We sell handling equipment from a catalogue to small factories and labs, and they keep asking for a flat-top cargo AGV that shares their aisles with people. It has to carry 300 kg on a flat deck, follow 50 mm magnetic tape, and move sideways into a bay or turn on the spot in a 1.5 m aisle. Keep it within 1350 mm long, 600 mm wide and 400 mm high. Laden, it must ride a goods lift rated at 500 kg. I want 0.7 m/s, 2° ramps (it must hold there if the power fails) and 8 hours on a charge. Floors are indoor, dry and dusty, with hollows of up to 3 mm under a wheel. It has to satisfy ISO 3691-4, with emergency stops in reach on both sides.

It must charge itself at our existing post beside the lane. The post has two sprung brushes that press straight down with about 20 N each. They are 40 mm apart, the nearer one 327 mm from the tape's centre line. Their free tips hang 130 mm above the floor and can be pushed up 15 mm. The AGV drives along the lane until the brushes sit on its contacts, and charging takes 30 A.

Plan on 200 a year at a middle price: cost matters, but not more than uptime. We're a sheet-metal and welding shop with a lathe and a small mill. Press tools and castings won't pay back at that number, though a few small moulds are fine. Customers do their own service with hand tools, so nobody should have to lift more than 25 kg.

The designer's answer:

## What the brief loads onto four wheels

The mass budget is 125 kg, but adding up the pieces gives about 142 kg. I use the higher figure until one is weighed.

- Wheel load, laden: 442 kg × 9.81 / 4 = 1.08 kN, or 2.2 kN if it stands on two diagonal wheels.
- 2° ramp: 442 × 9.81 × sin 2° = 151 N, or 3.8 N m a wheel at 101.5 mm radius.
- Braking at 1.5 m/s²: 442 × 1.5 = 663 N, or 17 N m a wheel.
- Deck: all 300 kg may stand on the middle of one crossbar.

## Going sideways under a low deck

| Choice | Option | Verdict |
|---|---|---|
| Drive | Two driven wheels and castors | Cheapest, but cannot go sideways |
| | Two steered drive units | Adds two steering axes with their own motors, and still needs castors |
| | **Four mecanum wheels** | Sideways and turning without steering; costs 40 rollers |
| Wheel mounting | Rigid | A 3 mm hollow unloads a wheel, and with it the steering |
| | Rocking end beam | Keeps four wheels down, but does not cushion floor joints |
| | **Sprung arm for each wheel** | Does both |
| Charging contact | Fixed shelf | Must reach 378 mm from the centre; with 258 mm on the other side that is 636 mm, over the 600 limit |
| | **Drawer with 150 mm stroke** | Disappears into the side |

## A wheel that stays round

Each wheel has ten rollers at 45°, held between two laser-cut stars with bent tabs. A roller is 36 mm across in the middle and 26 mm at the ends of its tread. It hands over to its neighbour about 42 mm from its middle and has 43.5 mm of tread, so there is always one on the floor.

Two needle bearings sit 35.3 mm either side of the middle. At hand-over the nearer one takes about 1084 × (42 + 35.3) / 70.6 = 1.2 kN, or 2.4 kN with the vehicle on two wheels, against 6.9 kN static. One M6 bolt clamps the hardened sleeve between the tabs. Plastic caps take the thrust and keep dust out.

## Torque at the wheel

A 400 W servo gives 1.27 N m. Through a 40:1 hub reducer at 95% that is 48 N m, against 21 N m for the ramp and braking together. The rest covers roller losses, which are highest sideways. At 3000 rpm the wheel turns at 75 rpm, or 0.80 m/s.

The reducer's main bearings carry 4 kN, so the wheel needs no axle of its own. The motor's spring brake holds 1.3 × 40 = 52 N m a wheel.

## Arms and springs

The wheel axis is 95 mm from the pivot and the spring 175 mm. The coil (6 mm wire, 42 mm mean diameter, 6 turns) gives 29 N/mm, or 29 × (175/95)² = 98 N/mm at the wheel. It is preloaded by 5 mm, which is 267 N at the wheel. Empty, the arm rests on a rubber buffer. After 1.6 mm a polyurethane spring inside the coil adds 170 N/mm, so 300 kg sinks the body only about 3.6 mm. The charging contacts and floor sensors therefore stay near their height.

The wheel stands outboard of its pivot tube, which bends the tube at its weld. Under the vertical load alone, the inner bush reacts with about 0.9 kN at 113 mm: 101 N m / 2895 mm³ = 35 N/mm², doubled on two diagonal wheels. The rollers' side thrust adds to this, and the weld's fatigue life has yet to be worked out.

## Frame and deck

Floor, bulkheads and side walls slot together and are welded, so the sheet locates itself. Five 30 × 40 × 2 tubes carry the deck. The worst section is at the 20.2 mm boss holes of the end tubes, 90 mm off centre. With 300 kg on the middle of one tube and the welded boss ignored: 1472 N × 152.5 mm / 1288 mm³ = 174 N/mm², in steel that yields at 235. Right above one of these holes the load alone would give 239 N/mm². But the two springs under that tube then push up with about 2 kN, at least half of it there, which leaves (2943 − 1000) × 152.5 × 332.5 / 485 / 1288 = 158 N/mm².

The deck lifts off after four screws. Finger pockets in both sides stay open to the top of the frame, so hands rise with it.

## Reaching the post

The drawer runs on a 15 mm profile rail, pushed by a self-locking 100 N actuator that stalls at 130 N, which limits the pinch as it closes. The contact tops stand 139 mm above the floor empty and about 135 laden. Their 30° ramps start 12 mm lower, at 127 and 123, so the 130 mm brush tips meet a ramp either way. A contactor keeps the contacts dead until the post's voltage is read.

## People in the aisle

A safety scanner at each end looks out 134.5 mm above the floor, below the top of a 200 mm lying test body. From 0.8 m/s the vehicle stops in 0.8 × 0.13 + 0.8² / (2 × 1.5) = 0.32 m, inside a 0.6 m field. Safety edges in both bumpers and four stop buttons go to the same safety controller, separate from the control board.

Nothing on the flanks detects a person. Sideways travel and turning are allowed only in marked hazard zones, at 0.3 m/s and with limited torque. In aisles shared with people that is not enough, so this need is missed: before release both flanks need safety edges within the width limit, and the vehicle must go sideways and turn slowly enough to stop before they are squeezed flat, which is to be tested. Still to be worked out is what carries the edges past the wheels, stop buttons and drawer in the 300 − 258 = 42 mm left on each side, how a wheel then still comes off outward, and how the edges are wired to the safety controller. The model lacks these flank edges.

## Pieces for a sheet-metal shop at 200 a year

| Pieces | Material | Process and what it asks |
|---|---|---|
| Floor, walls, lugs, brackets | S235; bulkheads S355 | Laser, brake, weld; bend radius equals gauge |
| Deck | S355, 2 mm | Laser, brake; 0.5 mm gaps between flanges |
| Skins | DC01, 1.5 mm | Laser, brake; weld studs, so no visible screws |
| Arm plate and tube | S355 | Laser, lathe; bored and reamed after welding |
| Stars | S355, 5 mm | Laser, brake; reliefs beside each tab |
| Wheel rings, deck caps | Aluminium 6061-T6 | Lathe |
| Mounting plates, belly and slide covers | Aluminium 5052-H32 | Laser; the slide cover also bent |
| Roller tyres | TPU | Moulded over a steel core; 8000 a year pay for the mould |
| Roller caps, markers | Acetal, polycarbonate | Small injection moulds |
| Bumpers | Polyurethane foam | Foamed in a shut mould, with draft |
| Contact block, contacts | Acetal, copper | Milled |

Bought: motors, reducers, drives, bearings, rail, actuator, battery, switchgear, scanners, edges and sensors.

## Cables, assembly and service

Power runs along one side and signals along the other, through grommets in the bulkheads. Each motor has a slack loop, and the drawer's leads roll in a loop between two clips.

The frame is welded and coated first. Then come the wheel drives on their pivot shafts, springs, skins, sensors, slide, switchgear and battery. Wheels follow, then the deck, and the service cover goes on last. A wheel comes off outward after five long screws, which are reached between the spokes of its guard disc. Isolator, charge socket, reset and brake release sit behind a magnetic cover.

## Check against the brief

| Target | Verdict |
|---|---|
| 300 kg | Met for the crossbars: 174 N/mm² at the worst section with the load in the middle and 158 with it above a boss hole, against a yield of 235. The deck sheet between them is to be tested |
| 1350 × 600 × 400 mm | Met: 1200 × 516 × 355 over bumpers and deck strips, with the drawer in |
| Sideways; turn in 1.5 m | Missed among people: the flanks are unguarded, so both are allowed only in marked zones. Met in size: corners sweep 1.27 m |
| 500 kg lift | Met in weight: about 442 kg; to be weighed. Whether the sensor screws clear the lift's sill is still open |
| 0.7 m/s | Met: 0.80 m/s at rated motor speed |
| 2° ramp, hold without power | Met: 3.8 N m needed, 48 driving and 52 holding |
| 8 hours | To be tested: 25.6 V × 70 Ah allows 224 W on average |
| 3 mm hollows | Met with the full load in the middle: a wheel that drops 3 mm is still pushed down with 267 + 0.6 × 98 = 326 N. Empty or lightly laden, the arms cannot drop that far, but the two on the other diagonal give way by 1.5 mm each. Each then carries 267 + 1.5 × 98 = 414 N and about 120 N of wheel and drive, which leaves the low wheel 142 × 9.81 / 2 − 534 = about 160 N, but only 125 × 9.81 / 2 − 534 = about 79 N if the vehicle keeps to its mass budget; to be tested. How far off the middle a full load may stand must still be calculated |
| Tape, charging post | Sizes match: the drawer puts the contacts 327 and 367 mm out, and they lift the brushes by 9 of the 15 mm at most. Docking and the contacts' heating at 30 A are to be tested |
| Dust | To be tested |
| ISO 3691-4 | Missed until the flanks are guarded; then to be assessed |
| Stops on both sides | Two a side, but only 99 mm above the floor. Whether that is in reach must be settled in the ISO 3691-4 assessment; if not, they must move up |
| 25 kg lifts, hand tools | Met: the battery is the heaviest piece to lift out, at 17 kg; changing a wheel also takes a jack |
| Middle price, uptime | Not costed: all pieces are to be priced at 200 a year. Uptime is not shown either; roller wear is to be tested |

Trade-offs I accept:

- The motor's threefold overload would give 145 N m, past the reducer's 93 N m rating. The drives' current limit is therefore set at 1.9 times the motor's rated current, which gives 1.9 × 48.3 = 92 N m; the rest of the overload goes unused.
- Forty rollers are the price of going sideways.

Still open: sensor screws hang 24 mm above the floor empty and about 20 laden. The buyer has to tell us the sill height, gap and levelling step of the goods lift; if the screws would touch, the sensors must be raised.

design.py (build123d, millimetres) builds the pieces and their assembly, and ends with product, the parts list, where each made piece names the folder of its shop programs. Its other words: bodies: what moves as one, the first standing still; joins: how the copies of a body hold; joints: a tree, each at 0 in the pose drawn; stops: copies that meet at the end of a range; couples: gears, screws, belts and cables; rolls: how it runs on the floor; springs: their two ends; cables: drawn only; order: each copy with the way it comes from, and how far; show: about six seconds of the product at work; along: threaded on before the wire is fixed; bends: pressed aside as the other moves; carries: the load of its use; yearly: how many are made in a year; spec: the ratings, loads, sizes and flows of such a product; drives: what moves each axis; tools: tool points with their payload; unit: two parts of one bought reducer or screw. Part 1 of 4:

FILE: design.py
"""Flat-top cargo AGV, 300 kg: four sprung mecanum wheels, magnetic guidance and a charging slide."""

import math
from itertools import pairwise

from build123d import *


# ---------------------------------------------------------------- body
LENGTH, WIDTH, HEIGHT = 1200, 500, 350
BODY_L, CORNER = 1160, 50  # without the bumpers; the cut corners
PAYLOAD_KG = 300
DECK_T, SKIN_T, WALL_T, THIN_T, FLOOR_T = 2, 1.5, 3, 2, 4  # sheet gauges; each bends on a radius of one thickness
SKIN_IN = 3  # the skins stand this far inside the deck's edge, and its skirt clears the welded frame by 2.5
WALL_IN = SKIN_IN + SKIN_T
WALL_X, WALL_Y = BODY_L / 2 - WALL_IN - WALL_T, WIDTH / 2 - WALL_IN - WALL_T  # inside the frame
SEAM, OUTLINE = 1, 6  # gap between skins; dark gap between the deck and the fenders
WINDOW_R, LIGHT_R = 3, 10  # corners of openings and of lightening windows
CLEAR = {3: 3.4, 4: 4.5, 5: 5.5, 6: 6.6, 8: 9, 12: 13}  # clearance holes
PITCH = {3: 0.5, 4: 0.7, 5: 0.8, 6: 1, 8: 1.25, 12: 1.75}
LEAD_IN = 0.5
EDGE_BREAK = 0.3  # on all laser-cut metal: small pieces are tumbled, large blanks brushed; drawn square

# ---------------------------------------------------------------- deck
SKIRT_MID_Z, SKIRT_WHEEL_Z, SKIRT_END_Z = 205, 266, 303  # the skirt's lower edge
SEAM_X, SHOULDER_X = 175, 222  # where the skirt leaves its lowest edge and reaches the fender's top
DECK_GAP = 0.5  # between flanges at a corner
LONG_STRIP, LONG_STRIP_Y, LONG_STRIP_R = (380, 44, 5), 197, 8
SHORT_STRIP, SHORT_STRIP_AT, SHORT_STRIP_R = (180, 26, 2), (390, 180), 10
STRIP_GROOVE, STRIP_GROOVE_Y = (168, 2.5, 0.8), 4.5
CAP_D, CAP_H, CAP_AT = 56, 2, (260, 190)
CAP_HOLE, CAP_SPIGOT_D, CAP_SPIGOT_H, CAP_BORE = 30, 23.5, 1.8, 11.5  # the bosses may stray by 3
GRIP_W, GRIP_Z = 90, 183  # the finger pocket under the skirt, by which the deck is lifted
CHUTE_W, CHUTE_Y, CHUTE_Z = 100, 224, 175  # the fingers rise in it and out at the frame's top: its width, its back and its foot

# ---------------------------------------------------------------- sides
SILL_Z, FENDER_LEG_Z = 32, 92
ARCH_W, ARCH_TOP_W, ARCH_KNEE_Z, ARCH_Z = 238, 122, 165, 229
FENDER_STEP_X = 470  # the fender's top drops here to pass under the lamp
HATCH_W, PANEL_SEAM = 194, 4
SILL_NOTCH_W, SILL_NOTCH_Z = 116, 45  # in the lower edge of each hatch and its wall, before the side guide bar
PLATE_W, PLATE_H, PLATE_Z, PLATE_T, PLATE_GAP = 100, 69, 110.5, 2, 0.5  # white plate of each hatch
MOUTH_W, MOUTH_Z, MOUTH_TOP_Z = 92, 78, 143  # opening behind it
MAGNET_D, MAGNET_X, MAGNET_LAND, COVER_PIN_X = 8, 39, 12, 20  # the service cover's magnets stick to lands in the mouth's corners
FINGER_NOTCH = (40, 15)  # over the plate
STOP_AT, STOP_HOLE = (217, 99), 44
STUD_HOLE, BUMPER_HOLE = 8, 9.5
SKIN_STUD_Z = (75, 170)
FENDER_STUDS = [(184, SKIN_STUD_Z[0]), (215, 200), (376, 246), (511, 200)]
PANEL_STUDS = [(135, z) for z in SKIN_STUD_Z]
HATCH_STUDS = [(x, z) for x in (-80, 80) for z in SKIN_STUD_Z]

# ---------------------------------------------------------------- ends
FASCIA_Z, FASCIA_TOP_Z, NOTCH_Y, NOTCH_Z = 103, 254, 194, 160
SURROUND = [(186, 120), (186, 192), (132, FASCIA_TOP_Z)]  # right half, y and z
END_PLATE = [(132, 143), (136, 137), (168, 137), (168, 188), (121, 232), (107, 232), (96, 221)]  # right half
SURROUND_T, END_PLATE_T, END_PLATE_GAP = 4, 3, 0.5
SCAN_SLOT, SCAN_Z = (250, 17), 134.5  # open, in the surround's lower band: under the 200 mm lying test piece of ISO 3691-4
RADIO_WINDOW, RADIO_WINDOW_Z = (240, 34), 226
LAMP_Z, LAMP_TOP_Z, LAMP_T = 266, 302, 3
LAMP_SIDE_X, LAMP_END_Y = (487, 513), (158, 126)  # its slanted ends, at its bottom and its top
RED_STRIP_H = 5.5
LINK_NOSE, LINK_Z = (16, 6), 299
LAMP_WINDOW, LAMP_WINDOW_Z, MARKER_WINDOW = (36, 22), 284, (34, 30)
MARKER, MARKER_Z, MARKER_WALL, MARKER_R, MARKER_DRAFT = (48, 43, 15), 134, 2, 4, 4
MARKER_SEAM_L, MARKER_SEAM_R, MARKER_SEAM_DEEP = 36, 1, 0.4  # a round groove across the middle of its face
POST, POST_Z, POST_FACE = (46, 31, 14), 96, 26
FASCIA_STUDS = [(y * s, z) for y, z in ((165, 118), (172, 236)) for s in (-1, 1)]
BEZEL_STUDS = [(-110, 276), (110, 276)]
BUMPER_Z, BAR_Z, PAD_Z = 80, 57, 35  # top; underside of the bar; underside of the corner pads
PAD_Y, PAD_FOOT_Y, PAD_X, PAD_OUT, PAD_CORNER, PAD_R, BUMPER_R = 168, 186, 500, 8, 39, 30, 7
BUMPER_DRAFT = 1.5
BUMPER_SHUT_OFF = 4  # draft of each pad's inner side, where the mould's halves shut on each other
BUMPER_STUDS_Y, BUMPER_LEAD_Y = (-150, 0, 150), -110
PLUG, PLUG_HOLE, LEAD_HOLE = (10, 20), 12, 16  # the M8 plug of each unit outside the body passes through its grommet
BAR_MID_Z = (BAR_Z + BUMPER_Z) / 2
RIBBON_W, RIBBON_T, RIBBON_DRAFT = 12, 15, 0.75  # hollow safety edge in each bumper
RIBBON_CORNER_T = 25  # its corner lengths are deeper, and stand 12 proud of the markers
RIBBON_STRIP, RIBBON_WALL = 3.5, 1.5  # its contact strip, and the rubber round the chamber behind it

# ---------------------------------------------------------------- wheels
WHEEL_R, AXLE_X, WHEEL_Y = 101.5, 376, 204
DISC_D, DISC_T, DISC_BORE, SPOKES, SPOKE_W, SPOKE_R, SPOKE_FILLET = 194, 4, 41, 5, 8, (26, 62), 5
DISC_SCREW_R, DISC_SCREWS = 70, 5
ROLLERS, ROLLER_ANGLE, ROLLER_R, ROLLER_END_R, TYRE_L, TYRE_EDGE = 10, 45, 18, 13, 88, 0.5
ROLLER_AT = WHEEL_R - ROLLER_R
ROLLER_SPAN, ROLLER_FLOAT = 92, 0.4  # between the tabs; end float
THRUST_D, THRUST_T, THRUST_SPIGOT, THRUST_BORE = 18, 1, (14.05, 3), 10.3  # the cap in each end of a roller
CORE_D, CORE_BORE, CORE_SEAT, CORE_KNURL = 18, 13, 13.98, 86  # the seats are N7 for needle bearings HK1012
CORE_L = ROLLER_SPAN - ROLLER_FLOAT - 2 * THRUST_T
BEARING_D, BEARING_BORE, BEARING_W, BEARING_WALL, BEARING_SUNK = 14, 10, 12, 0.5, 3.5  # ISO 3245, HK1012: 6.9 kN static
ROLLER_AXLE_D, BOLT_FIT = 9.995, 6.2  # h6; the M6 bolt through axle and tabs
STAR_T, STAR_HUB_R, STAR_BORE, TAB_R, TAB_ROOT, FINGER_BACK, RELIEF_R = 5, 62, 91.4, 7, (68, 92), (48, -12), 3
RING_D, RING_BORE, RING_W, RING_SPIGOT_D, RING_SPIGOT_H, RING_WAIST_D, RING_FLANGE_T = 120, 85, 84, 91, 4, 98, 12
WHEEL_SCREW_R = 53

# ---------------------------------------------------------------- wheel drives
RATIO, EFFICIENCY, MOTOR_NM, MOTOR_RPM, OVERLOAD = 40, 0.95, 1.27, 3000, 1.9  # the drives' current limit spares the reducer; the motor alone would bear 3
FLANGE_D, FLANGE_T, FLANGE_GAP, PILOT_D, PILOT_H, FLANGE_SCREW_R, FLANGE_SCREWS = 118, 10, 1, 84, 4, 51, 5
SPINDLE_D, SPINDLE_L, HUB_D, HUB_L, HUB_CAP_D, HUB_CAP_L = 62, 88, 84.96, 100, 39.6, 118  # lengths from the arm
SUN_D, SUN_L, PINION_D, RUNNING = 28, 40, 16, 0.1
MOTOR_W, MOTOR_SPIGOT, MOTOR_SCREW_R, MOTOR_FLANGE_T, MOTOR_CUT = 60, (50, 3), 35, 7, 13  # 60 mm servo face
STATOR_L, BRAKE_L, ENCODER_L, ROTOR_D, ROTOR_L, TAIL_D = 78, 28, 19, 30, 50, 10
SHAFT_D, SHAFT_L, KEY = 14, 30, (5, 5, 20)  # key to DIN 6885
MOTOR_PLUG, MOTOR_PLUG_Z = (16, 10, 14), (-62, -92, -115)  # power, brake, encoder; they pass through the arm's bore

# ---------------------------------------------------------------- suspension
ARM_L, SPRING_LEVER, SPRING_Y = 95, 175, 90
TRAVEL = 16  # at the wheel: empty, the arm rests on its droop buffer; laden, it has risen 3.6
PIVOT_X = AXLE_X - ARM_L
SPRING_X = PIVOT_X + SPRING_LEVER
ARM_T, ARM_EYE_R, ARM_NOSE_H, TUBE_HOLE = 10, 23, 32, 32.2
ARM_Y = WHEEL_Y - RING_W / 2 - STAR_T - 2 * FLANGE_T - FLANGE_GAP  # the arm's outer face
TUBE_D, TUBE_BORE, TUBE_L = 32, 17, 132  # the rollers' passing swings the stress at its weld by 20 N/mm2
BUSH_D, BUSH_BORE, BUSH_L, BUSH_FLANGE_D, BUSH_FLANGE_T, BUSH_SEAT = 18.05, 16, 17, 24, 1, 18  # ISO 3547, sold oversize for H7
LUG_T, LUG_R, END_PLAY, PIVOT_D, PIVOT_TAP = 8, 18, 0.4, 15.96, 16
LUG_Y = LUG_T + TUBE_L + 2 * (BUSH_FLANGE_T + END_PLAY)
PIVOT_L = 2 * LUG_Y + LUG_T
KEEPER_W, KEEPER_L, KEEPER_T = 22, 24, 4
SPRING_PAD_W, SPRING_PAD_T, SPRING_PAD_Z, SPRING_PAD_HOLE = 60, 8, 93, 12.4
SEAT_D, SEAT_T, SEAT_SPIGOT_D, SEAT_SPIGOT_H, SEAT_PILOT = 50, 3.5, 35, 10, (12, 7.5)
ADJUSTER_T, ADJUSTER_HOLE, ADJUSTER_PIN, PRELOAD_SCREW_L = 10, (12.5, 6), (13, 40, 2), 60  # pin: diameter, length, chamfer
SPRING_D, SPRING_WIRE, SPRING_COILS, SPRING_L, SPRING_FREE = 48, 6, 6, 91, 96
SPRING_Z = SPRING_PAD_Z + SPRING_PAD_T + SEAT_T
BUFFER_D, BUFFER_BORE, BUMP_L = 32, 13.5, 68  # past 1.6 at the wheel it adds 170 N/mm to the coil's 100, and damps the roll
DROOP_D, DROOP_L, DROOP_STUD = 30, 40, (8, 20)

# ---------------------------------------------------------------- frame
FLOOR_Z, SIDE_WALL_Z, END_WALL_Z, WALL_TOP_Z, WALL_JOINT_X = 49, 34, 46, 344, 438
FLOOR_TOP = FLOOR_Z + FLOOR_T
BULKHEAD_X, ARCH_PLAY, LINER_W = 250, 2, 60
TONGUE_Y, LUG_SHELF, APRON_X = 118, (305, 155), 500  # the floor between the wheels
BAR_W, BAR_H, BAR_WALL, BAR_R, DRIVER_HOLE = 30, 40, 2, 4, 8  # crossbar tube
BAR_TOP_Z = HEIGHT - DECK_T
BOSS_D, BOSS_PLAY, BOSS_MOUTH, BOSS_PROUD = 16, 0.2, 10.5, 4  # a top module takes the deck's place, on all eight bosses
ROD_BOSS_D, ROD_BOSS_L, ROD_BOSS_TAP = 20, 106, 24
TENON_W, TENON_PLAY, FLOOR_TENON_X, BULKHEAD_TENON_Z = 30, 0.2, 135, 215  # floor and bulkheads locate in slots of the side walls
SIDE_WINDOWS = [((128, 274), (106, 104)), ((357, 297), (135, 58)), ((135, 122), (60, 66)), ((212, 162), (50, 46))]  # centre, size
END_WINDOWS = [((0, 148), (270, 86)), ((0, 272), (190, 30)), ((0, 324), (340, 20)),
               *[((s * y, z), size) for y, z, size in ((170, 178, (30, 80)), (155, 278, (60, 42))) for s in (-1, 1)]]
FLANK_WINDOW = ((498, 308), (36, 46))
BULKHEAD_WINDOWS, BOSS_NOTCH = [((0, 246), (260, 84))], (30, 18)
FLOOR_WINDOW = (140, 276)  # under the battery tray and the power plate
DECK_REST, HANGER_W = (360, 12), 56
BELLY_X, BELLY_WINDOW, BELLY_LAP = 366, (100, 180), 14
BRACKET_Y, STOP_BRACKET, SERVICE_BRACKET = 218, (44, 54), (100, 68)  # panel face; width and height
SHELF, SHELF_UNIT_X, SHELF_UNIT_Y = (80, 250), 540, 90
CHEEK, CHEEK_H, CHEEK_Z = [(520, 42), (WALL_X, 138), (WALL_X, 154)], 60, 120  # plan of the baffle on each side of a scanner's head

# ---------------------------------------------------------------- charging slide
STROKE = 150
DRAWER_W, DRAWER_H, DRAWER_SIDE_H, DRAWER_T, DRAWER_END_Y = 88, 44, 36, 3, -22
DRAWER_FRONT_Y = -(WIDTH / 2 - SKIN_IN + PLATE_GAP)
FRONT_STUD_X = 25
BED_W, BED_T, RAIL_L, RAIL_Y, RAIL_PITCH, RAIL_HOLES = 25, 5, 226, -125, 60, 4
RAIL_W, RAIL_H, RAIL_WAIST, RAIL_SINK = 15, 15, 11, (7.5, 5.3)  # profile rail 15
CARRIAGE_Y, CARRIAGE_H, CARRIAGE_GAP, CARRIAGE_BODY, CARRIAGE_FLANGE, CARRIAGE_HOLES = -52, 24, 4.3, (61.4, 32), (39.4, 47, 8.9), (30, 38)
DRAWER_Z = FLOOR_TOP + BED_T + CARRIAGE_H
PUSH_Y, PUSH_Z, PUSH_L, PUSH_EYE, PUSH_PIN = 120, 112, 255, (16, 19.6), 6.2  # rear pin; pin to pin
PUSH_TUBE, PUSH_ROD_D, PUSH_NUT, PUSH_GEAR, PUSH_MOTOR, PUSH_OFF = (26, 235), 14, (20, 12), (36, 12, 30), (30, 55), 30
SHOULDER, PIN_POST_D, PIN_POST_TAP = (6, 20, 10, 4.5, 9.5), 20, 12  # ISO 7379: shoulder, its length, head, its height, thread
SHOULDER_NECK = (3.86, 2.4)  # ISO 7379
BLOCK, BLOCK_Y, BLOCK_R, BLOCK_SCREW_X = (70, 36, 42), -197, 3, 22  # it lies across its own x
CONTACT, CONTACT_X, CONTACT_SINK, CONTACT_PLAY, CONTACT_SCREW_Y = (22, 76, 14), 20, 2, 0.1, 9
RAMP_H, RAMP_ANGLE = 12, 30  # at both ends of each contact
CONTACT_WIRE, CONTACT_WIRE_Y, CONTACT_TAP = (4, 6), 25, 13  # solder hole for the lead, from below; threads in the block
COVER_W, COVER_FOOT_W, COVER_Z, COVER_Y, COVER_SCREWS = 112, 146, 165, (-135, 100), [(x, y) for x in (-66, 66) for y in (-90, 80)]
CLIP_W, CLIP_WALL, CLIP_FOOT, LOOP_X, DRAWER_CLIP_Y, COVER_CLIP_Y = 10, 1.5, 10, 35, -105, -125  # P-clips at both ends of the slide's leads
PROXIMITY, PROXIMITY_AT, PROXIMITY_SCREW = (16, 20, 27), [(-33, -30), (-33, -164)], 14  # the drawer's end covers one when in, and leaves the other when out

# ---------------------------------------------------------------- electrics
BATTERY, BATTERY_X, BATTERY_POLES, POLE = (160, 300, 230), 158, [(-48, 124), (-48, -124)], (18, 16)  # plus, minus
HANDLE, HANDLE_X, HANDLE_BAR, BMS_SOCKET, BMS_AT = (16, 110, 26), 48, 6, (12, 14), (-48, -85)
TRAY_H, TRAY_PLAY, STRAP_W, STRAP_Y, STRAP_FOOT_Y, STRAP_SCREW_Y = 25, 1, 30, 156, 172, 164
BATTERY_PAD, PAD_GAP = (280, 28, 6), 4  # the strap squeezes the foam by a third
MOUNT_T, EAR_T, SMALL_EAR_T, EAR = 6, 5, 3, 6  # aluminium plates; the lugs of bought units for M4 and M3, and their rim round a screw
POWER_PLATE, POWER_AT, POWER_SCREWS = (168, 310), (-161, 0), [(x, y) for x in (-235, -87) for y in (-147, 147)]
FUSE, FUSE_AT, FUSE_SCREW, FUSE_POLE = (30, 66, 30), (-112, 100), 39, 15  # MIDI link, ISO 8820-5 SF30: 41 long, on M5 studs 30 apart
BRANCH_FUSE, BRANCH_FUSE_AT, BRANCH_FUSE_SCREW, BRANCH_FUSE_POLE = (22, 36, 28), [(-147, 120), (-147, 57)], 24, 12  # charge, logic
SENSE_FUSE_AT = (-186, 16)  # the same holder, lying across
CONTACTOR, CONTACTOR_AT, CONTACTOR_SCREW, CONTACTOR_POLE = (40, 55), [(-200, 115), (-200, 50), (-115, 5)], 27, 10
RESISTOR, RESISTOR_AT, RESISTOR_SCREW = (28, 15, 14), (-200, 82.5), 19
BUSBAR, BUSBAR_AT, BUSBAR_SCREW = (62, 44, 40), (-198, -20), 37
CONVERTER, CONVERTER_AT, CONVERTER_SCREW = (56, 80, 30), (-112, -85), 46
DIN_AT, DIN_RAIL, DIN_SCREW = (-195, -97), (35, 27, 7.5, 1, 96), 41  # EN 60715 rail
RELAY, CONTROLLER = (99, 22.5, 114), (99, 45, 114)  # side by side on it
DRIVE_PLATE, DRIVE_Z, DRIVE_PLATE_STUDS = (304, 116), 246, [(y, z) for y in (-142, 142) for z in (-48, 48)]
DRIVE, DRIVE_Y, DRIVE_SCREW, DRIVE_FINS = (120, 80, 32), 68, 46, (9, 4, 5)
DRIVE_PLUGS = {"supply": (-35, 24), "bus in": (15, 24), "bus out": (42, 24), "motor": (-35, -22), "safety": (0, -22), "encoder": (35, -22)}
DRIVE_PLUG = (20, 12, 6)
GUIDE, GUIDE_X, GUIDE_Y, GUIDE_SCREW, GUIDE_LEAD, SPACER_T = (160, 25, 17), 535, 215, 74, -58, 4
READER, READER_AT, READER_SCREW = (70, 50, 21), (-130, -200), 28
SCANNER, SCANNER_HEAD, SCANNER_PLANE, SCANNER_X = (80, 80, 50), (72, 60, 45), 67, 528  # it hangs head down; its plane lies so far from its base
SCANNER_HOLES, SCANNER_TAP = (50, 60), 9
SHELF_Z = SCAN_Z + SCANNER_PLANE + WALL_T
RADIO, SOUNDER, SHELF_UNIT_SCREW, AERIAL = (46, 40, 24), (40, 26), 27, (8, 45)
LINK_BODY, LINK_SCREW = (20, 14, 18), 15
STOP_THREAD, STOP_COLLAR, STOP_HEAD, STOP_RISE, STOP_STEM_D, STOP_NUT, STOP_BLOCKS = (22, 13), (29.5, 11), (40, 19), 39, 18, (29, 6), (20, 38, 34)  # 22 mm panel button
STOP_TRAVEL, PANEL_PLAY = 5, 0.3
STOP_LOCK, STOP_KEYWAY = (15, 1), (2, 8, 10)
SERVICE_Z, ISOLATOR_X, SOCKET_X, BUTTON_X, RESET_UP, RELEASE_UP = 106, -24, 11, 36, 15, -5
ISOLATOR, ISOLATOR_NECK, ISOLATOR_KNOB, ISOLATOR_POLE = (38, 38, 44), (22, 9), (32, 3, 8, 14), 10
ISOLATOR_SHAFT, ISOLATOR_PIN, ISOLATOR_PIN_Z = 8, 3, 16  # the pin keeps its body from turning
SOCKET, SOCKET_FLANGE, RESET, RESET_FLANGE, PANEL_NUT_H = (20, 30), (25, 8), (12, 24), (15, 4), 4
RELEASE, RELEASE_FLANGE = (16, 34), (18, 4)  # 16 mm panel button
GROMMET, GROMMET_FLANGE, SLEEVE, SLEEVE_FLANGE = (40, 32), (46, 2), (16.3, 12, 3), (20, 1.5)
MAIN_D, FEED_D, MOTOR_D, CHARGE_D, BUS_D, WIRE_D = 8, 8, 7, 6, 5, 4  # 16 mm2; 2 x 4 mm2; 4 x 2.5 mm2; 6 mm2; pairs of 0.25 mm2; 2 x 0.75 or 4 x 0.25 mm2
LANE_Y, LANE_Z, LANE_PITCH, BEND = 185, 270, 7, 3.3  # harness: power on +y, signals on -y; bend radius in diameters
PCB_T, PCB_HOLE, PCB_R, STANDOFF_D = 1.6, 3.2, 3, 4.2
CONTROL_PCB, CONTROL_HOLES, CONTROL_STANDOFF = (100, 184), [(x, y) for x in (-45, 45) for y in (-86, 0, 86)], 10
SOCKET_ROW, SOCKET_PITCH = 35, 14.5  # JST XH, XA and PH sockets for 0.25 mm2 cores, and a JST VH for the supply
SOCKETS = {1: ["drives", "battery", "link", "guide", "lamps", "radio", "side guide", "slide in", "slide out", "actuator", "post"],
           -1: ["drives", "module", "link", "guide", "lamps", "sounder", "side guide", "reader", "supply", "safety", "charge"]}  # the +x and -x rows
LAMP_PCB, LAMP_PCB_Z, LAMP_HOLES_Z, LAMP_SOCKETS_Z, LAMP_STANDOFF = (36, 182), 207, (180, 240), (200, 220), 8

# ---------------------------------------------------------------- standard parts
CAP_HEADS = {3: (5.5, 2.5), 4: (7, 3), 5: (8.5, 4), 6: (10, 5)}  # ISO 4762: head, key
BUTTON_HEADS = {5: (9.5, 2.75, 3), 8: (14, 4.4, 5)}  # ISO 7380: head, height, key
SUNK_HEAD, SUNK_KEYS = 2.24, {4: 2.5, 8: 5}  # ISO 10642: head in diameters
FLANGE_NUTS = {5: (8, 5, 11.8), 6: (10, 6, 14.2)}  # DIN 6923: flats, height, flange
LOCK_NUT, STUD_FLANGE = (10, 5.2, 9, 7), 1.5  # ISO 7040 M6: flats, their height, collar, whole height; ISO 13918 PT

UP, DOWN = (Align.CENTER, Align.CENTER, Align.MIN), (Align.CENTER, Align.CENTER, Align.MAX)
SIDE, END = Plane.XZ, Plane.YZ  # sketch planes with z up


# ================================================================ shapes that several pieces share
def plan(inset):
    """The +x +y corner of the body's plan, so far inside the deck's edge: where the end face stops, and where the side does."""
    cut = CORNER + inset * (math.sqrt(2) - 1)
    return (BODY_L / 2 - inset, WIDTH / 2 - cut), (BODY_L / 2 - cut, WIDTH / 2 - inset)


def nose(inset, back_x=None):
    """Corners of a sheet that wraps the +x end, anticlockwise; with back_x it runs on along the sides."""
    half = [*plan(inset), *([(back_x, WIDTH / 2 - inset)] if back_x else [])]
    return [(x, -y) for x, y in half[::-1]] + half


def facet(side, inset, z):
    """The plane of a cut corner at the +x end: its middle at height z, y up, z outward."""
    (x0, y0), (x1, y1) = plan(inset)
    return Plane(((x0 + x1) / 2, side * (y0 + y1) / 2, z), x_dir=(-side, 1, 0), z_dir=(1, side, 0))


def both_halves(half):
    return [*half, *[(-u, v) for u, v in half[::-1]]]


def arch(play, foot_z):
    """Corners of a wheel arch about its axle, grown by the play."""
    return both_halves([(ARCH_W / 2 + play, foot_z), (ARCH_W / 2 + play, ARCH_KNEE_Z + play / 2), (ARCH_TOP_W / 2 + play / 2, ARCH_Z + play)])


def lamp_side_x(z):
    """The lamp's slanted end on the side, at height z."""
    return LAMP_SIDE_X[0] + (LAMP_SIDE_X[1] - LAMP_SIDE_X[0]) * (z - LAMP_Z) / (LAMP_TOP_Z - LAMP_Z)


def lamp_end_y(z):
    return LAMP_END_Y[0] + (LAMP_END_Y[1] - LAMP_END_Y[0]) * (z - LAMP_Z) / (LAMP_TOP_Z - LAMP_Z)


def section(corners, t, r=None):
    """Section of a bent sheet: one face runs through the corners, and the sheet lies to its left."""
    near = [Vector(c) for c in corners]
    ways = [(b - a).normalized() for a, b in pairwise(near)]
    lefts = [Vector(-w.Y, w.X) for w in ways]
    far = [p + (m + n) * (t / (1 + m.dot(n))) for p, m, n in zip(near, [lefts[0], *lefts], [*lefts, lefts[-1]])]
    with BuildSketch() as sketch:
        Polygon(*near, *far[::-1], align=None)
        for p, q, (a, b) in zip(near[1:], far[1:], pairwise(ways)):
            outer, inner = (p, q) if a.cross(b).Z > 0 else (q, p)
            fillet(sketch.vertices().sort_by_distance(inner)[0], r or t)
            fillet(sketch.vertices().sort_by_distance(outer)[0], (r or t) + t)
    return sketch.sketch


def flange(root, outward, toward, width, t, outline, angle=90):
    """A bend of radius t and its leg. root: the middle of the bend's start, on the inner face; the outline has x along the bend and y along the leg."""
    start = Plane(root, x_dir=Vector(outward).cross(Vector(toward)), z_dir=toward)
    leg = Plane(start.location * Pos(0, 0, t) * Rot(angle, 0, 0) * Pos(0, 0, -t))
    with BuildPart() as part:
        with BuildSketch(Plane(start.location * Pos(0, 0, -t / 2) * Rot(90, 0, 0))):
            Rectangle(width, t)
        revolve(axis=Axis(start.from_local_coords((0, 0, t)), start.x_dir), revolution_arc=angle)
        with BuildSketch(leg):
            add(outline)
        extrude(amount=-t)
    return part.part


def leg(width, length):
    with BuildSketch() as sketch:
        Rectangle(width, length, align=(Align.CENTER, Align.MIN))
    return sketch.sketch


def outline(corners):
    with BuildSketch() as sketch:
        Polygon(*corners, align=None)
    return sketch.sketch


def windows(rows, r=LIGHT_R):
    with BuildSketch() as sketch:
        for centre, size in rows:
            with Locations(centre):
                RectangleRounded(*size, min(r, min(size) / 3))
    return sketch.sketch


def holes(*patterns):
    """Round holes: each pattern is a diameter and its places."""
    with BuildSketch() as sketch:
        for d, places in patterns:
            with Locations(*places):
                Circle(d / 2)
    return sketch.sketch


def turned(profile):
    """A solid of revolution about z from corners (diameter, z)."""
    with BuildPart() as part:
        with BuildSketch(Plane.XZ):
            Polygon(*[(d / 2, z) for d, z in profile], align=None)
        revolve(axis=Axis.Z)
    return part.part


def ring(d, bore, h):
    with BuildPart() as part:
        Cylinder(d / 2, h, align=UP)
        Hole(bore / 2)
    return part.part


def pair(centre, dx=0, dy=0):
    return [(centre[0] + s * dx, centre[1] + s * dy) for s in (-1, 1)]


def circle(r, count, start=0):
    return [(r * math.cos(math.radians(a)), r * math.sin(math.radians(a))) for a in (start + k * 360 / count for k in range(count))]


def mirrored(places):
    return [(s * u, v) for u, v in places for s in (-1, 1)]


def on_floor(place, points):
    """Points of a placed piece, in plan."""
    return [tuple((place * Pos(*p)).position)[:2] for p in points]


def at(origin, z=(0, 0, 1), x=None):
    return Plane(origin, x_dir=x, z_dir=z).location


ENDS = [Rot(0, 0, 0), Rot(0, 0, 180)]  # +x and -x; for a piece drawn on the +y side, +y and -y
CORNERS = [(1, 1), (1, -1), (-1, 1), (-1, -1)]
GUIDES_AT = [e * p for p in (Pos(GUIDE_X, 0) * Rot(0, 0, 90), Pos(0, GUIDE_Y) * Rot(0, 0, 180)) for e in ENDS]
BELLY_SCREWS = [(s * (BELLY_WINDOW[0] + BELLY_LAP) / 2, t * (BELLY_WINDOW[1] + BELLY_LAP) / 2) for s, t in CORNERS]
BAYS_AT = [(BELLY_X, 0), (-BELLY_X, 0)]
STRAP_SCREWS = pair((BATTERY_X, 0), dy=STRAP_SCREW_Y)
PROXIMITY_SCREWS = [p for c in PROXIMITY_AT for p in pair(c, dy=PROXIMITY_SCREW)]
FLOOR_TAPS = {
    3: PROXIMITY_SCREWS,
    4: [*[p for g in GUIDES_AT for p in on_floor(g, pair((0, 0), GUIDE_SCREW))], *pair(READER_AT, READER_SCREW), *COVER_SCREWS,
        *[(x + u, y + v) for x, y in BAYS_AT for u, v in BELLY_SCREWS], *POWER_SCREWS, *STRAP_SCREWS],
    8: [(s * SPRING_X, t * SPRING_Y) for s, t in CORNERS]}
FLOOR_LEADS = [on_floor(g, [(GUIDE_LEAD, 0)])[0] for g in GUIDES_AT] + [READER_AT]
POWER_TAPS = [*pair(FUSE_AT, dy=FUSE_SCREW), *[p for c in CONTACTOR_AT for p in pair(c, CONTACTOR_SCREW)], *pair(BUSBAR_AT, BUSBAR_SCREW), *pair(CONVERTER_AT, dy=CONVERTER_SCREW),
              *[p for c in BRANCH_FUSE_AT for p in pair(c, dy=BRANCH_FUSE_SCREW)], *pair(SENSE_FUSE_AT, BRANCH_FUSE_SCREW)]
DIN_TAPS, RESISTOR_TAPS = pair(DIN_AT, dy=DIN_SCREW), pair(RESISTOR_AT, RESISTOR_SCREW)
DRIVE_TAPS = [p for y in (-DRIVE_Y, DRIVE_Y) for p in pair((y, 0), dy=DRIVE_SCREW)]
SHELF_TAPS = [p for y in (-SHELF_UNIT_Y, SHELF_UNIT_Y) for p in pair((SHELF_UNIT_X, y), dy=SHELF_UNIT_SCREW)]
SCANNER_SCREWS = [(s * SCANNER_HOLES[0] / 2, t * SCANNER_HOLES[1] / 2) for s, t in CORNERS]
RAIL_TAPS = [(0, RAIL_Y + (k - (RAIL_HOLES - 1) / 2) * RAIL_PITCH) for k in range(RAIL_HOLES)]
DRIVER_HOLES_Y = [*[y for _, y in RAIL_TAPS], PUSH_Y, PUSH_Y - PUSH_L]  # over the slide's screws
CARRIAGE_SCREWS = [(s * CARRIAGE_HOLES[1] / 2, CARRIAGE_Y + t * CARRIAGE_HOLES[0] / 2) for s, t in CORNERS]
BLOCK_SCREWS = pair((0, BLOCK_Y), dy=BLOCK_SCREW_X)
CONTACT_SCREWS = [p for x in (-CONTACT_X, CONTACT_X) for p in pair((x, 0), dy=CONTACT_SCREW_Y)]
FLANGE_HOLES = circle(FLANGE_SCREW_R, FLANGE_SCREWS, 90)  # one on top: every head stands clear of floor, motor and spring with the arm at rest
DRAWER_CLIPS, COVER_CLIPS = mirrored([(LOOP_X - CLIP_FOOT, DRAWER_CLIP_Y)]), mirrored([(LOOP_X + CLIP_FOOT, COVER_CLIP_Y)])  # their screws
PIN_Z = PUSH_Z - SHOULDER[1] / 2  # the top of both actuator posts


# ================================================================ welded frame
def make_floor():
    quarter = [(BULKHEAD_X + WALL_T, WALL_Y), (BULKHEAD_X + WALL_T, LUG_SHELF[1]), LUG_SHELF, (LUG_SHELF[0] + LUG_SHELF[1] - TONGUE_Y, TONGUE_Y),
               (APRON_X, TONGUE_Y), (APRON_X, WALL_Y), *plan(WALL_IN + WALL_T)[::-1]]
    with BuildPart() as part:
        with BuildSketch() as sketch:
            Polygon(*both_halves([(x, -y) for x, y in quarter] + quarter[::-1]), align=None)
            fillet([v for v in sketch.vertices() if abs(v.X) > BULKHEAD_X + 2 * WALL_T], 2 * WALL_T)
            with Locations(*pair((0, 0), FLOOR_TENON_X)):
                Rectangle(TENON_W, 2 * (WALL_Y + WALL_T - LEAD_IN))
            add(windows([(c, BELLY_WINDOW) for c in BAYS_AT] + [(c, FLOOR_WINDOW) for c in (POWER_AT, (BATTERY_X, 0))]), mode=Mode.SUBTRACT)
            add(holes(*FLOOR_TAPS.items(), (LEAD_HOLE, FLOOR_LEADS)), mode=Mode.SUBTRACT)
        extrude(amount=FLOOR_T)
    return part.part


def opening(width, low, high):
    return (0, (low + high) / 2), (width, high - low)


def side_wall(*mouth):
    corners = [(AXLE_X + x, z) for x, z in arch(ARCH_PLAY, SIDE_WALL_Z)[:2:-1]]
    studs = mirrored(FENDER_STUDS[:-1] + PANEL_STUDS) + HATCH_STUDS
    with BuildPart() as part:
        with BuildSketch():
            Polygon(*both_halves([*corners, (WALL_JOINT_X, ARCH_Z + ARCH_PLAY), (WALL_JOINT_X, WALL_TOP_Z)]), align=None)
            add(windows([opening(CHUTE_W, CHUTE_Z, WALL_TOP_Z + 2 * LIGHT_R), *[(c, size) for centre, size in SIDE_WINDOWS for c in mirrored([centre])]]), mode=Mode.SUBTRACT)
            add(windows([*mouth, opening(SILL_NOTCH_W, 0, SILL_NOTCH_Z)], WINDOW_R), mode=Mode.SUBTRACT)
            add(holes((STUD_HOLE, studs), (STOP_HOLE, mirrored([STOP_AT]))), mode=Mode.SUBTRACT)
            with Locations(*mirrored([(FLOOR_TENON_X, FLOOR_Z + FLOOR_T / 2)])):
                Rectangle(TENON_W + TENON_PLAY, FLOOR_T + TENON_PLAY, mode=Mode.SUBTRACT)
            with Locations(*mirrored([(BULKHEAD_X + WALL_T / 2, BULKHEAD_TENON_Z)])):
                Rectangle(WALL_T + TENON_PLAY, TENON_W + TENON_PLAY, mode=Mode.SUBTRACT)
        extrude(amount=WALL_T)
    return part.part


def make_side_wall():
    """On the slide's side."""
    return side_wall(opening(MOUTH_W, MOUTH_Z, MOUTH_TOP_Z))


def make_service_wall():
    """Its mouth leaves lands for the cover's magnets, and a finger gets behind the cover's top edge."""
    low, high = MOUTH_Z + MAGNET_LAND, MOUTH_TOP_Z - MAGNET_LAND
    return side_wall(opening(MOUTH_W, low, high), opening(2 * MAGNET_X - MAGNET_LAND, MOUTH_Z, high), opening(FINGER_NOTCH[0], MOUTH_TOP_Z, MOUTH_TOP_Z + FINGER_NOTCH[1]))


def make_finger_chute():
    """Bridges the gap in a side wall's top and carries the middle crossbar; it leaves no edge over the fingers that lift the deck."""
    with BuildPart() as part:
        with BuildSketch(Plane.XY.offset(CHUTE_Z)):
            add(section(both_halves([(CHUTE_W / 2, WALL_Y), (CHUTE_W / 2, CHUTE_Y)]), THIN_T))
        extrude(amount=WALL_TOP_Z - CHUTE_Z)
    return part.part


def make_end_wall():
    with BuildPart() as part:
        with BuildSketch(Plane.XY.offset(END_WALL_Z)):
            add(section(nose(WALL_IN, WALL_JOINT_X), WALL_T))
        extrude(amount=WALL_TOP_Z - END_WALL_Z)
        with BuildSketch(SIDE):
            Polygon(*[(AXLE_X + x, z) for x, z in arch(ARCH_PLAY, 0)], align=None)
            add(holes((STUD_HOLE, FENDER_STUDS[-1:])))
            add(windows([FLANK_WINDOW]))
        extrude(amount=WIDTH, both=True, mode=Mode.SUBTRACT)
        with BuildSketch(END.offset(WALL_X)):
            add(windows(END_WINDOWS))
            add(windows([((0, RADIO_WINDOW_Z), RADIO_WINDOW)], WINDOW_R))
            add(windows([((0, LINK_Z), [v + SEAM for v in LINK_NOSE])], SEAM))
            add(holes((STUD_HOLE, FASCIA_STUDS + BEZEL_STUDS), (BUMPER_HOLE, [(y, BAR_MID_Z) for y in BUMPER_STUDS_Y]),
                      (LEAD_HOLE, [(BUMPER_LEAD_Y, BAR_MID_Z)]), (3, pair((0, LINK_Z), LINK_SCREW))))
        extrude(amount=WALL_T, mode=Mode.SUBTRACT)
        with BuildSketch(facet(1, WALL_IN, 0), facet(-1, WALL_IN, 0)):
            add(windows([((0, LAMP_WINDOW_Z), LAMP_WINDOW), ((0, MARKER_Z), MARKER_WINDOW)], WINDOW_R))
            add(holes((STANDOFF_D, [(0, z) for z in LAMP_HOLES_Z])))
        extrude(amount=-WALL_T, mode=Mode.SUBTRACT)
    return part.part


def make_bulkhead():
    with BuildPart() as part:
        with BuildSketch():
            with Locations((0, FLOOR_TOP)):
                Rectangle(2 * WALL_Y, BAR_TOP_Z - BAR_H - FLOOR_TOP, align=(Align.CENTER, Align.MIN))
            with Locations((0, BULKHEAD_TENON_Z)):
                Rectangle(2 * (WALL_Y + WALL_T - LEAD_IN), TENON_W)
            add(windows(BULKHEAD_WINDOWS), mode=Mode.SUBTRACT)
            add(windows([(c, BOSS_NOTCH) for c in mirrored([(CAP_AT[1], BAR_TOP_Z - BAR_H)])], WINDOW_R), mode=Mode.SUBTRACT)
            add(holes((GROMMET[0], mirrored([(LANE_Y, LANE_Z)]))), mode=Mode.SUBTRACT)
        extrude(amount=WALL_T)
    return part.part


def make_arch_liner():
    with BuildPart() as part:
        with BuildSketch():
            add(section(arch(ARCH_PLAY, FENDER_LEG_Z)[::-1], SKIN_T))
        extrude(amount=LINER_W / 2, both=True)
    return part.part


def crossbar(end_y, *patterns):
    """A length of rectangular tube along y, with upright holes: each pattern is a diameter and its places."""
    with BuildPart() as part:
        with BuildSketch(SIDE):
            RectangleRounded(BAR_W, BAR_H, BAR_R)
            RectangleRounded(BAR_W - 2 * BAR_WALL, BAR_H - 2 * BAR_WALL, BAR_R - BAR_WALL, mode=Mode.SUBTRACT)
        extrude(amount=end_y, both=True)
        for d, places in patterns:
            with Locations(*[(0, y) for y in places]):
                Hole(d / 2)
    return part.part


def make_middle_crossbar():
    return crossbar(CHUTE_Y - THIN_T, (DRIVER_HOLE, DRIVER_HOLES_Y))


def make_cap_crossbar():
    return crossbar(WALL_Y, (BOSS_D + BOSS_PLAY, (-CAP_AT[1], CAP_AT[1])))


def make_spring_crossbar():
    return crossbar(WALL_Y, (BOSS_D + BOSS_PLAY, (-SHORT_STRIP_AT[1], SHORT_STRIP_AT[1])), (ROD_BOSS_D + BOSS_PLAY, (-SPRING_Y, SPRING_Y)))


def boss_profile(d, thread, mouth):
    """A tapped boss that stands through a crossbar, its top at z = 0."""
    h = BAR_H + BOSS_PROUD
    return [(mouth, 0), (d - 2 * LEAD_IN, 0), (d, -LEAD_IN), (d, -h), (thread, -h), (thread, (thread - mouth) / 2)]


def make_deck_boss():
    return turned(boss_profile(BOSS_D, 8, BOSS_MOUTH))


def rod_boss_profile():
    """It hangs from a crossbar, its top at z = 0; the preload screw drops down its bore to the thread in its foot."""
    d, bore, thread = ROD_BOSS_D, CLEAR[12], ROD_BOSS_TAP - ROD_BOSS_L
    return [(bore + 2 * LEAD_IN, 0), (d - 2 * LEAD_IN, 0), (d, -LEAD_IN), (d, LEAD_IN - ROD_BOSS_L), (d - 2 * LEAD_IN, -ROD_BOSS_L), (12, -ROD_BOSS_L),
            (12, thread - (bore - 12) / 2 / math.tan(math.radians(59))), (bore, thread), (bore, -LEAD_IN)]


def make_rod_boss():
    return turned(rod_boss_profile())


def make_pivot_lug():
    back, foot = BULKHEAD_X + WALL_T - PIVOT_X, FLOOR_TOP - WHEEL_R
    with BuildPart() as part:
        with BuildSketch() as sketch:
            Polygon((back, foot + LUG_T), (back + LUG_T, foot), (LUG_R, foot), (LUG_R, LUG_R), (back, 2 * LUG_R), align=None)
            fillet(sketch.vertices().sort_by_distance((LUG_R, LUG_R))[0], LUG_R)
            add(holes((BUSH_BORE, [(0, 0)]), (5, [(0, -KEEPER_L)])), mode=Mode.SUBTRACT)
        extrude(amount=LUG_T / 2, both=True)
    return part.part


def make_deck_rest():
    """Carries the deck's overhang, so that its skirt stays off the lamps."""
    with BuildPart() as part:
        with BuildSketch():
            Rectangle(*DECK_REST, align=(Align.CENTER, Align.MAX))
        extrude(amount=WALL_T)
    return part.part


def make_cable_hanger():
    """Hangs on a crossbar's side; its grommet is the origin."""
    with BuildPart() as part:
        with BuildSketch():
            Circle(HANGER_W / 2)
            add(leg(HANGER_W, WALL_TOP_Z - LANE_Z))
            Circle(GROMMET[0] / 2, mode=Mode.SUBTRACT)
        extrude(amount=WALL_T)
    return part.part


def panel_bracket(size, *patterns):
    """A channel that holds panel parts behind the side wall; the panel's face lies on z = 0."""
    h, deep = size[1] / 2, WALL_Y - BRACKET_Y
    with BuildPart() as part:
        with BuildSketch(Plane.YZ):
            add(section([(-h, deep), (-h, -THIN_T), (h, -THIN_T), (h, deep)], THIN_T))
        extrude(amount=size[0] / 2, both=True)
        with BuildSketch():
            add(holes(*[(d + PANEL_PLAY, [centre]) for d, centre in patterns]))
        extrude(amount=-THIN_T, mode=Mode.SUBTRACT)
    return part.part


def make_stop_bracket():
    return panel_bracket(STOP_BRACKET, (STOP_THREAD[0], (0, 0)))


def make_service_bracket():
    return panel_bracket(SERVICE_BRACKET, (ISOLATOR_NECK[0], (-ISOLATOR_X, 0)), (ISOLATOR_PIN, (-ISOLATOR_X, ISOLATOR_PIN_Z)), (SOCKET[0], (-SOCKET_X, 0)),
                         (RESET[0], (-BUTTON_X, RESET_UP)), (RELEASE[0], (-BUTTON_X, RELEASE_UP)))


def make_sensor_shelf():
    with BuildPart() as part:
        with BuildSketch() as sketch:
            with Locations((WALL_X, 0)):
                Rectangle(*SHELF, align=(Align.MAX, Align.CENTER))
            fillet(sketch.vertices().group_by(Axis.X)[0], LIGHT_R)
            add(holes((3, SHELF_TAPS), (CLEAR[5], [(SCANNER_X + x, y) for x, y in SCANNER_SCREWS])), mode=Mode.SUBTRACT)
        extrude(amount=WALL_T)
    return part.part


def make_scanner_cheek():
    """Shuts the scan slot off from the wheels and springs."""
    with BuildPart() as part:
        with BuildSketch():
            add(section(CHEEK, SKIN_T))
        extrude(amount=CHEEK_H / 2, both=True)
    return part.part


def make_rail_bed():
    with BuildPart() as part:
        with BuildSketch():
            with Locations((0, RAIL_Y)):
                Rectangle(BED_W, RAIL_L)
            add(holes((4, RAIL_TAPS)), mode=Mode.SUBTRACT)
        extrude(amount=BED_T)
    return part.part


def pin_post(h):
    """A post for the actuator's shoulder screw, its top at z = 0."""
    with BuildPart() as part:
        Cylinder(PIN_POST_D / 2, h, align=DOWN)
        chamfer(part.edges().group_by(Axis.Z)[-1], LEAD_IN)
        Hole(5 / 2, PIN_POST_TAP)
    return part.part


def make_floor_post():
    return pin_post(PIN_Z - FLOOR_TOP)


def make_battery_tray():
    l, w = (v + 2 * TRAY_PLAY - 2 * THIN_T for v in BATTERY[:2])
    with BuildPart() as part:
        Box(l, w, THIN_T, align=UP)
        for (x, y), width in (((1, 0), w), ((-1, 0), w), ((0, 1), l), ((0, -1), l)):
            width -= 2 * THIN_T
            add(flange((x * l / 2, y * w / 2, THIN_T), (x, y, 0), (0, 0, 1), width, THIN_T, leg(width, TRAY_H - 2 * THIN_T)))
    return part.part


# ================================================================ deck
def make_deck():
    top, inner = plan(2 * DECK_T), plan(DECK_T)
    hem = HEIGHT - 2 * DECK_T  # where the bends end
    side, end, corner = inner[1][0] - DECK_GAP / 2, 2 * inner[0][1] - DECK_GAP, math.dist(*inner) - DECK_GAP
    edge = [(SEAM_X, SKIRT_MID_Z), (SHOULDER_X, SKIRT_WHEEL_Z), *[(lamp_side_x(z) - 2 * SEAM, z) for z in (SKIRT_WHEEL_Z, SKIRT_END_Z)], (side, SKIRT_END_Z), (side, hem)]
    skirt = outline(both_halves([(x, hem - z) for x, z in edge[::-1]]))
    with BuildPart() as part:
        with BuildSketch(Plane.XY.offset(BAR_TOP_Z)):
            Polygon(*both_halves(nose(2 * DECK_T)), align=None)
            add(holes((CAP_HOLE, [(s * CAP_AT[0], t * CAP_AT[1]) for s, t in CORNERS])), mode=Mode.SUBTRACT)
        extrude(amount=DECK_T)
        for s in (-1, 1):
            add(flange((0, s * top[1][1], BAR_TOP_Z), (0, s, 0), (0, 0, -1), 2 * (top[1][0] - DECK_GAP), DECK_T, skirt))
            add(flange((s * top[0][0], 0, BAR_TOP_Z), (s, 0, 0), (0, 0, -1), 2 * (top[0][1] - DECK_GAP), DECK_T, leg(end, hem - SKIRT_END_Z)))
        for s, t in CORNERS:
            middle = (s * (top[0][0] + top[1][0]) / 2, t * (top[0][1] + top[1][1]) / 2, BAR_TOP_Z)
            add(flange(middle, Vector(s, t).normalized(), (0, 0, -1), math.dist(*top) - 2 * DECK_GAP, DECK_T, leg(corner, hem - SKIRT_END_Z)))
    return part.part


def slab(size, r):
    with BuildPart() as part:
        with BuildSketch():
            RectangleRounded(*size[:2], r)
        extrude(amount=size[2])
    return part.part


def make_long_strip():
    return slab(LONG_STRIP, LONG_STRIP_R)


def make_short_strip():
    with BuildPart() as part:
        add(slab(SHORT_STRIP, SHORT_STRIP_R))
        with BuildSketch(Plane.XY.offset(SHORT_STRIP[2])):
            with Locations(*pair((0, 0), dy=STRIP_GROOVE_Y)):
                SlotOverall(*STRIP_GROOVE[:2])
        extrude(amount=-STRIP_GROOVE[2], mode=Mode.SUBTRACT)
    return part.part

def cap_profile():
    head = 8 * SUNK_HEAD
    return [(head, CAP_H), (CAP_D - CAP_H, CAP_H), (CAP_D, CAP_H / 2), (CAP_D, 0), (CAP_SPIGOT_D, 0), (CAP_SPIGOT_D, -CAP_SPIGOT_H),
            (CAP_BORE, -CAP_SPIGOT_H), (CAP_BORE, CAP_H - (head - CAP_BORE) / 2)]


def make_deck_cap():
    return turned(cap_profile())


# ================================================================ skins and lamps
def make_fender():
    inner, outer = SEAM_X + PANEL_SEAM / 2, plan(WALL_IN)[1][0] - SEAM / 2
    top, slope = SKIRT_WHEEL_Z - OUTLINE, (SKIRT_WHEEL_Z - SKIRT_MID_Z) / (SHOULDER_X - SEAM_X)
    shoulder = SHOULDER_X + OUTLINE / 2
    bow = [(AXLE_X + x, z) for x, z in arch(0, SILL_Z)[::-1]]
    with BuildPart() as part:
        with BuildSketch():
            Polygon((inner, SILL_Z), *bow[:-1], (bow[-1][0], FENDER_LEG_Z), (outer, FENDER_LEG_Z), (outer, FASCIA_TOP_Z), (FENDER_STEP_X + top - FASCIA_TOP_Z, FASCIA_TOP_Z),
                    (FENDER_STEP_X, top), (shoulder, top), (inner, top - slope * (shoulder - inner)), align=None)
            add(holes((STOP_HOLE, [STOP_AT])), mode=Mode.SUBTRACT)
        extrude(amount=SKIN_T / 2, both=True)
    return part.part


def make_side_panel():
    with BuildPart() as part:
        with BuildSketch():
            with Locations((HATCH_W / 2 + SEAM, SILL_Z)):
                Rectangle(SEAM_X - PANEL_SEAM / 2 - HATCH_W / 2 - SEAM, SKIRT_MID_Z - 2 * SEAM - SILL_Z, align=Align.MIN)
        extrude(amount=SKIN_T / 2, both=True)
    return part.part


def make_hatch():
    """A tongue of its top edge is folded in, and makes the floor of the finger pocket."""
    root, tip = GRIP_Z - 2 * SKIN_T, CHUTE_Y + 2 * SEAM - SKIN_Y - SKIN_T / 2
    with BuildPart() as part:
        with BuildSketch():
            with Locations((0, SILL_Z)):
                Rectangle(HATCH_W, SKIRT_MID_Z - 2 * SEAM - SILL_Z, align=(Align.CENTER, Align.MIN))
            add(windows([opening(MOUTH_W, MOUTH_Z, MOUTH_TOP_Z), opening(FINGER_NOTCH[0], MOUTH_Z, MOUTH_TOP_Z + FINGER_NOTCH[1]),
                         opening(SILL_NOTCH_W, 0, SILL_NOTCH_Z)], WINDOW_R), mode=Mode.SUBTRACT)
            with Locations((0, root)):
                add(leg(GRIP_W + 2 * THIN_T, SKIRT_MID_Z - root), mode=Mode.SUBTRACT)
        extrude(amount=SKIN_T / 2, both=True)
        with BuildSketch(Plane.YZ):
            add(section([(root, -SKIN_T / 2), (GRIP_Z, -SKIN_T / 2), (GRIP_Z, tip)], SKIN_T))
        extrude(amount=GRIP_W / 2, both=True)
    return part.part


def make_hatch_plate():
    return slab((PLATE_W, PLATE_H, PLATE_T), PLATE_T)


def make_fascia():
    with BuildPart() as part:
        with BuildSketch(Plane.XY.offset(FASCIA_Z)):
            add(section(nose(SKIN_IN), SKIN_T))
        extrude(amount=FASCIA_TOP_Z - FASCIA_Z)
        with BuildSketch(END.offset(WALL_X)):
            add(windows([((0, SCAN_Z), [v + 2 * THIN_T for v in SCAN_SLOT]), opening(RADIO_WINDOW[0], RADIO_WINDOW_Z - RADIO_WINDOW[1] / 2, LAMP_Z)], WINDOW_R))
            with Locations(*mirrored([(NOTCH_Y + CORNER, NOTCH_Z)])):
                Rectangle(2 * CORNER, NOTCH_Z, align=(Align.CENTER, Align.MAX))
        extrude(amount=2 * CORNER, both=True, mode=Mode.SUBTRACT)
    return part.part


def make_bezel():
    low = FASCIA_TOP_Z + SEAM
    with BuildPart() as part:
        with BuildSketch(Plane.XY.offset(low)):
            add(section(nose(SKIN_IN, lamp_side_x(low)), SKIN_T))
        extrude(amount=LAMP_TOP_Z - low)
        with BuildSketch(SIDE):
            Polygon((lamp_side_x(low), low), (lamp_side_x(LAMP_TOP_Z), LAMP_TOP_Z), (lamp_side_x(low), LAMP_TOP_Z), align=None)
        extrude(amount=WIDTH, both=True, mode=Mode.SUBTRACT)
        with BuildSketch(END.offset(WALL_X)):
            with Locations((0, LINK_Z)):
                Rectangle(LINK_NOSE[0] + SEAM, LINK_NOSE[1] + SEAM)
            with Locations((0, LINK_Z - CLEAR[4] / 2)):  # room for the tips of the link's screws
                add(leg(2 * LINK_SCREW + CLEAR[4], CORNER))
        extrude(amount=CORNER, mode=Mode.SUBTRACT)
        with BuildSketch(facet(1, SKIN_IN, LAMP_WINDOW_Z), facet(-1, SKIN_IN, LAMP_WINDOW_Z)):
            RectangleRounded(*LAMP_WINDOW, WINDOW_R)
        extrude(amount=-SKIN_T, mode=Mode.SUBTRACT)
    return part.part


def make_left_lamp():
    """The red lens round the +x +y corner."""
    inset = SKIN_IN - LAMP_T
    with BuildPart() as part:
        with BuildSketch(Plane.XY.offset(LAMP_Z)):
            add(section([(BODY_L / 2 - inset, LAMP_END_Y[1]), *plan(inset), (LAMP_SIDE_X[0], WIDTH / 2 - inset)], LAMP_T))
        extrude(amount=LAMP_TOP_Z - LAMP_Z)
        with BuildSketch(SIDE):
            Polygon((LAMP_SIDE_X[0], LAMP_Z), (LAMP_SIDE_X[1], LAMP_TOP_Z), (LAMP_SIDE_X[0], LAMP_TOP_Z), align=None)
        extrude(amount=WIDTH, both=True, mode=Mode.SUBTRACT)
        with BuildSketch(END):
            Polygon((LAMP_END_Y[1], LAMP_Z), (LAMP_END_Y[0], LAMP_Z), (LAMP_END_Y[1], LAMP_TOP_Z), align=None)
        extrude(amount=LENGTH, mode=Mode.SUBTRACT)
    return part.part


def make_right_lamp():
    with BuildPart() as part:
        add(make_left_lamp())
        mirror(about=Plane.XZ, mode=Mode.REPLACE)
    return part.part


def make_red_strip():
    """The unlit trim from a lamp to the middle of the end face."""
    low, inner = LAMP_TOP_Z - RED_STRIP_H, LINK_NOSE[0] / 2 + SEAM / 2
    with BuildPart() as part:
        with BuildSketch():
            Polygon((inner, low), (lamp_end_y(low) - SEAM / 2, low), (lamp_end_y(LAMP_TOP_Z) - SEAM / 2, LAMP_TOP_Z), (inner, LAMP_TOP_Z), align=None)
        extrude(amount=LAMP_T / 2, both=True)
    return part.part


def make_surround():
    """Black acrylic; the scanner looks out through the slot in its lower band."""
    with BuildPart() as part:
        with BuildSketch():
            Polygon(*both_halves(SURROUND), align=None)
            Polygon(*both_halves(END_PLATE), align=None, mode=Mode.SUBTRACT)
            with Locations((0, SCAN_Z - SCAN_SLOT[1] / 2)):
                RectangleRounded(SCAN_SLOT[0], 2 * SCAN_SLOT[1], WINDOW_R, align=(Align.CENTER, Align.MIN), mode=Mode.SUBTRACT)
        extrude(amount=SURROUND_T)
    return part.part


def make_end_plate():
    with BuildPart() as part:
        with BuildSketch():
            Polygon(*both_halves(END_PLATE), align=None)
            offset(amount=-END_PLATE_GAP, kind=Kind.INTERSECTION)
        extrude(amount=END_PLATE_T)
    return part.part


def marker_body(wall):
    """The corner marker's outside, or with a wall the room inside it."""
    with BuildPart() as part:
        with BuildSketch():
            RectangleRounded(MARKER[0] - 2 * wall, MARKER[1] - 2 * wall, MARKER_R + MARKER_WALL - wall)
        extrude(amount=MARKER[2] - wall, taper=MARKER_DRAFT)
        fillet(part.edges().group_by(Axis.Z)[-1], MARKER_R - wall - SEAM)
    return part.part


def make_marker():
    with BuildPart() as part:
        add(marker_body(0))
        add(marker_body(MARKER_WALL), mode=Mode.SUBTRACT)
        seam = Plane.XY.offset(MARKER[2] + MARKER_SEAM_R - MARKER_SEAM_DEEP)
        with BuildSketch(seam):
            SlotOverall(MARKER_SEAM_L, 2 * MARKER_SEAM_R)
            split(bisect_by=Plane.XZ, keep=Keep.BOTTOM)
        revolve(axis=Axis(seam.origin, seam.x_dir), revolution_arc=-180, mode=Mode.SUBTRACT)
    return part.part


def make_corner_post():
    """The rubber guard under each marker."""
    with BuildPart() as part:
        with BuildSketch():
            Rectangle(*POST[:2])
        with BuildSketch(Plane.XY.offset(POST[2])):
            Rectangle(POST_FACE, POST[1] - SEAM)
        loft()
        fillet(part.edges().group_by(Axis.Z)[-1].filter_by(Axis.Y), POST[2])
    return part.part


# ================================================================ bumpers
def bumper_back():
    """The plan of the bumper's back, on its carrier."""
    (x0, y0), (x1, y1) = plan(WALL_IN - THIN_T)
    return [(x0, y0), (x1, y1), (PAD_X, y1 + (x1 - PAD_X) * math.tan(math.radians(BUMPER_SHUT_OFF)))]


def ribbon_face(reach, behind=0):
    """The plan of the safety edge, so far behind its face: along the bar and round both corners, out to y = reach."""
    (x, _), corner = (plan(WALL_IN - THIN_T - deep + behind)[0] for deep in (RIBBON_T, RIBBON_CORNER_T))
    half = [(x, sum(corner) - x), (sum(corner) - reach, reach)]
    return [(x, -y) for x, y in half[::-1]] + half


def ribbon_plan(face, off):
    """What lies between that face and a line so far off the carrier; both ends are square."""
    bend, (x, y) = plan(WALL_IN - THIN_T - off)[0], face[-1]
    back = (x + y - sum(bend)) / 2
    half = [(x - back, y - back), bend]
    return outline([*face, *half, *[(x, -y) for x, y in half[::-1]]])


def ribbon_room():
    face, draft = ribbon_face(WIDTH / 2 + SEAM), math.tan(math.radians(RIBBON_DRAFT))
    (front, _), (x, y), h = face[-2], face[-1], (RIBBON_W + SEAM) / 2
    back = PAD_X - SEAM
    with BuildPart() as part:
        with BuildSketch():
            Polygon((back, -y - (x - back) * draft), *face, (back, y + (x - back) * draft), align=None)
        extrude(amount=HEIGHT)
        with BuildSketch(SIDE):
            flare = h + (front - back) * draft
            Polygon((back, BAR_MID_Z - flare), (front, BAR_MID_Z - h), (front, BAR_MID_Z + h), (back, BAR_MID_Z + flare), align=None)
        extrude(amount=WIDTH, both=True, mode=Mode.INTERSECT)
    return part.part
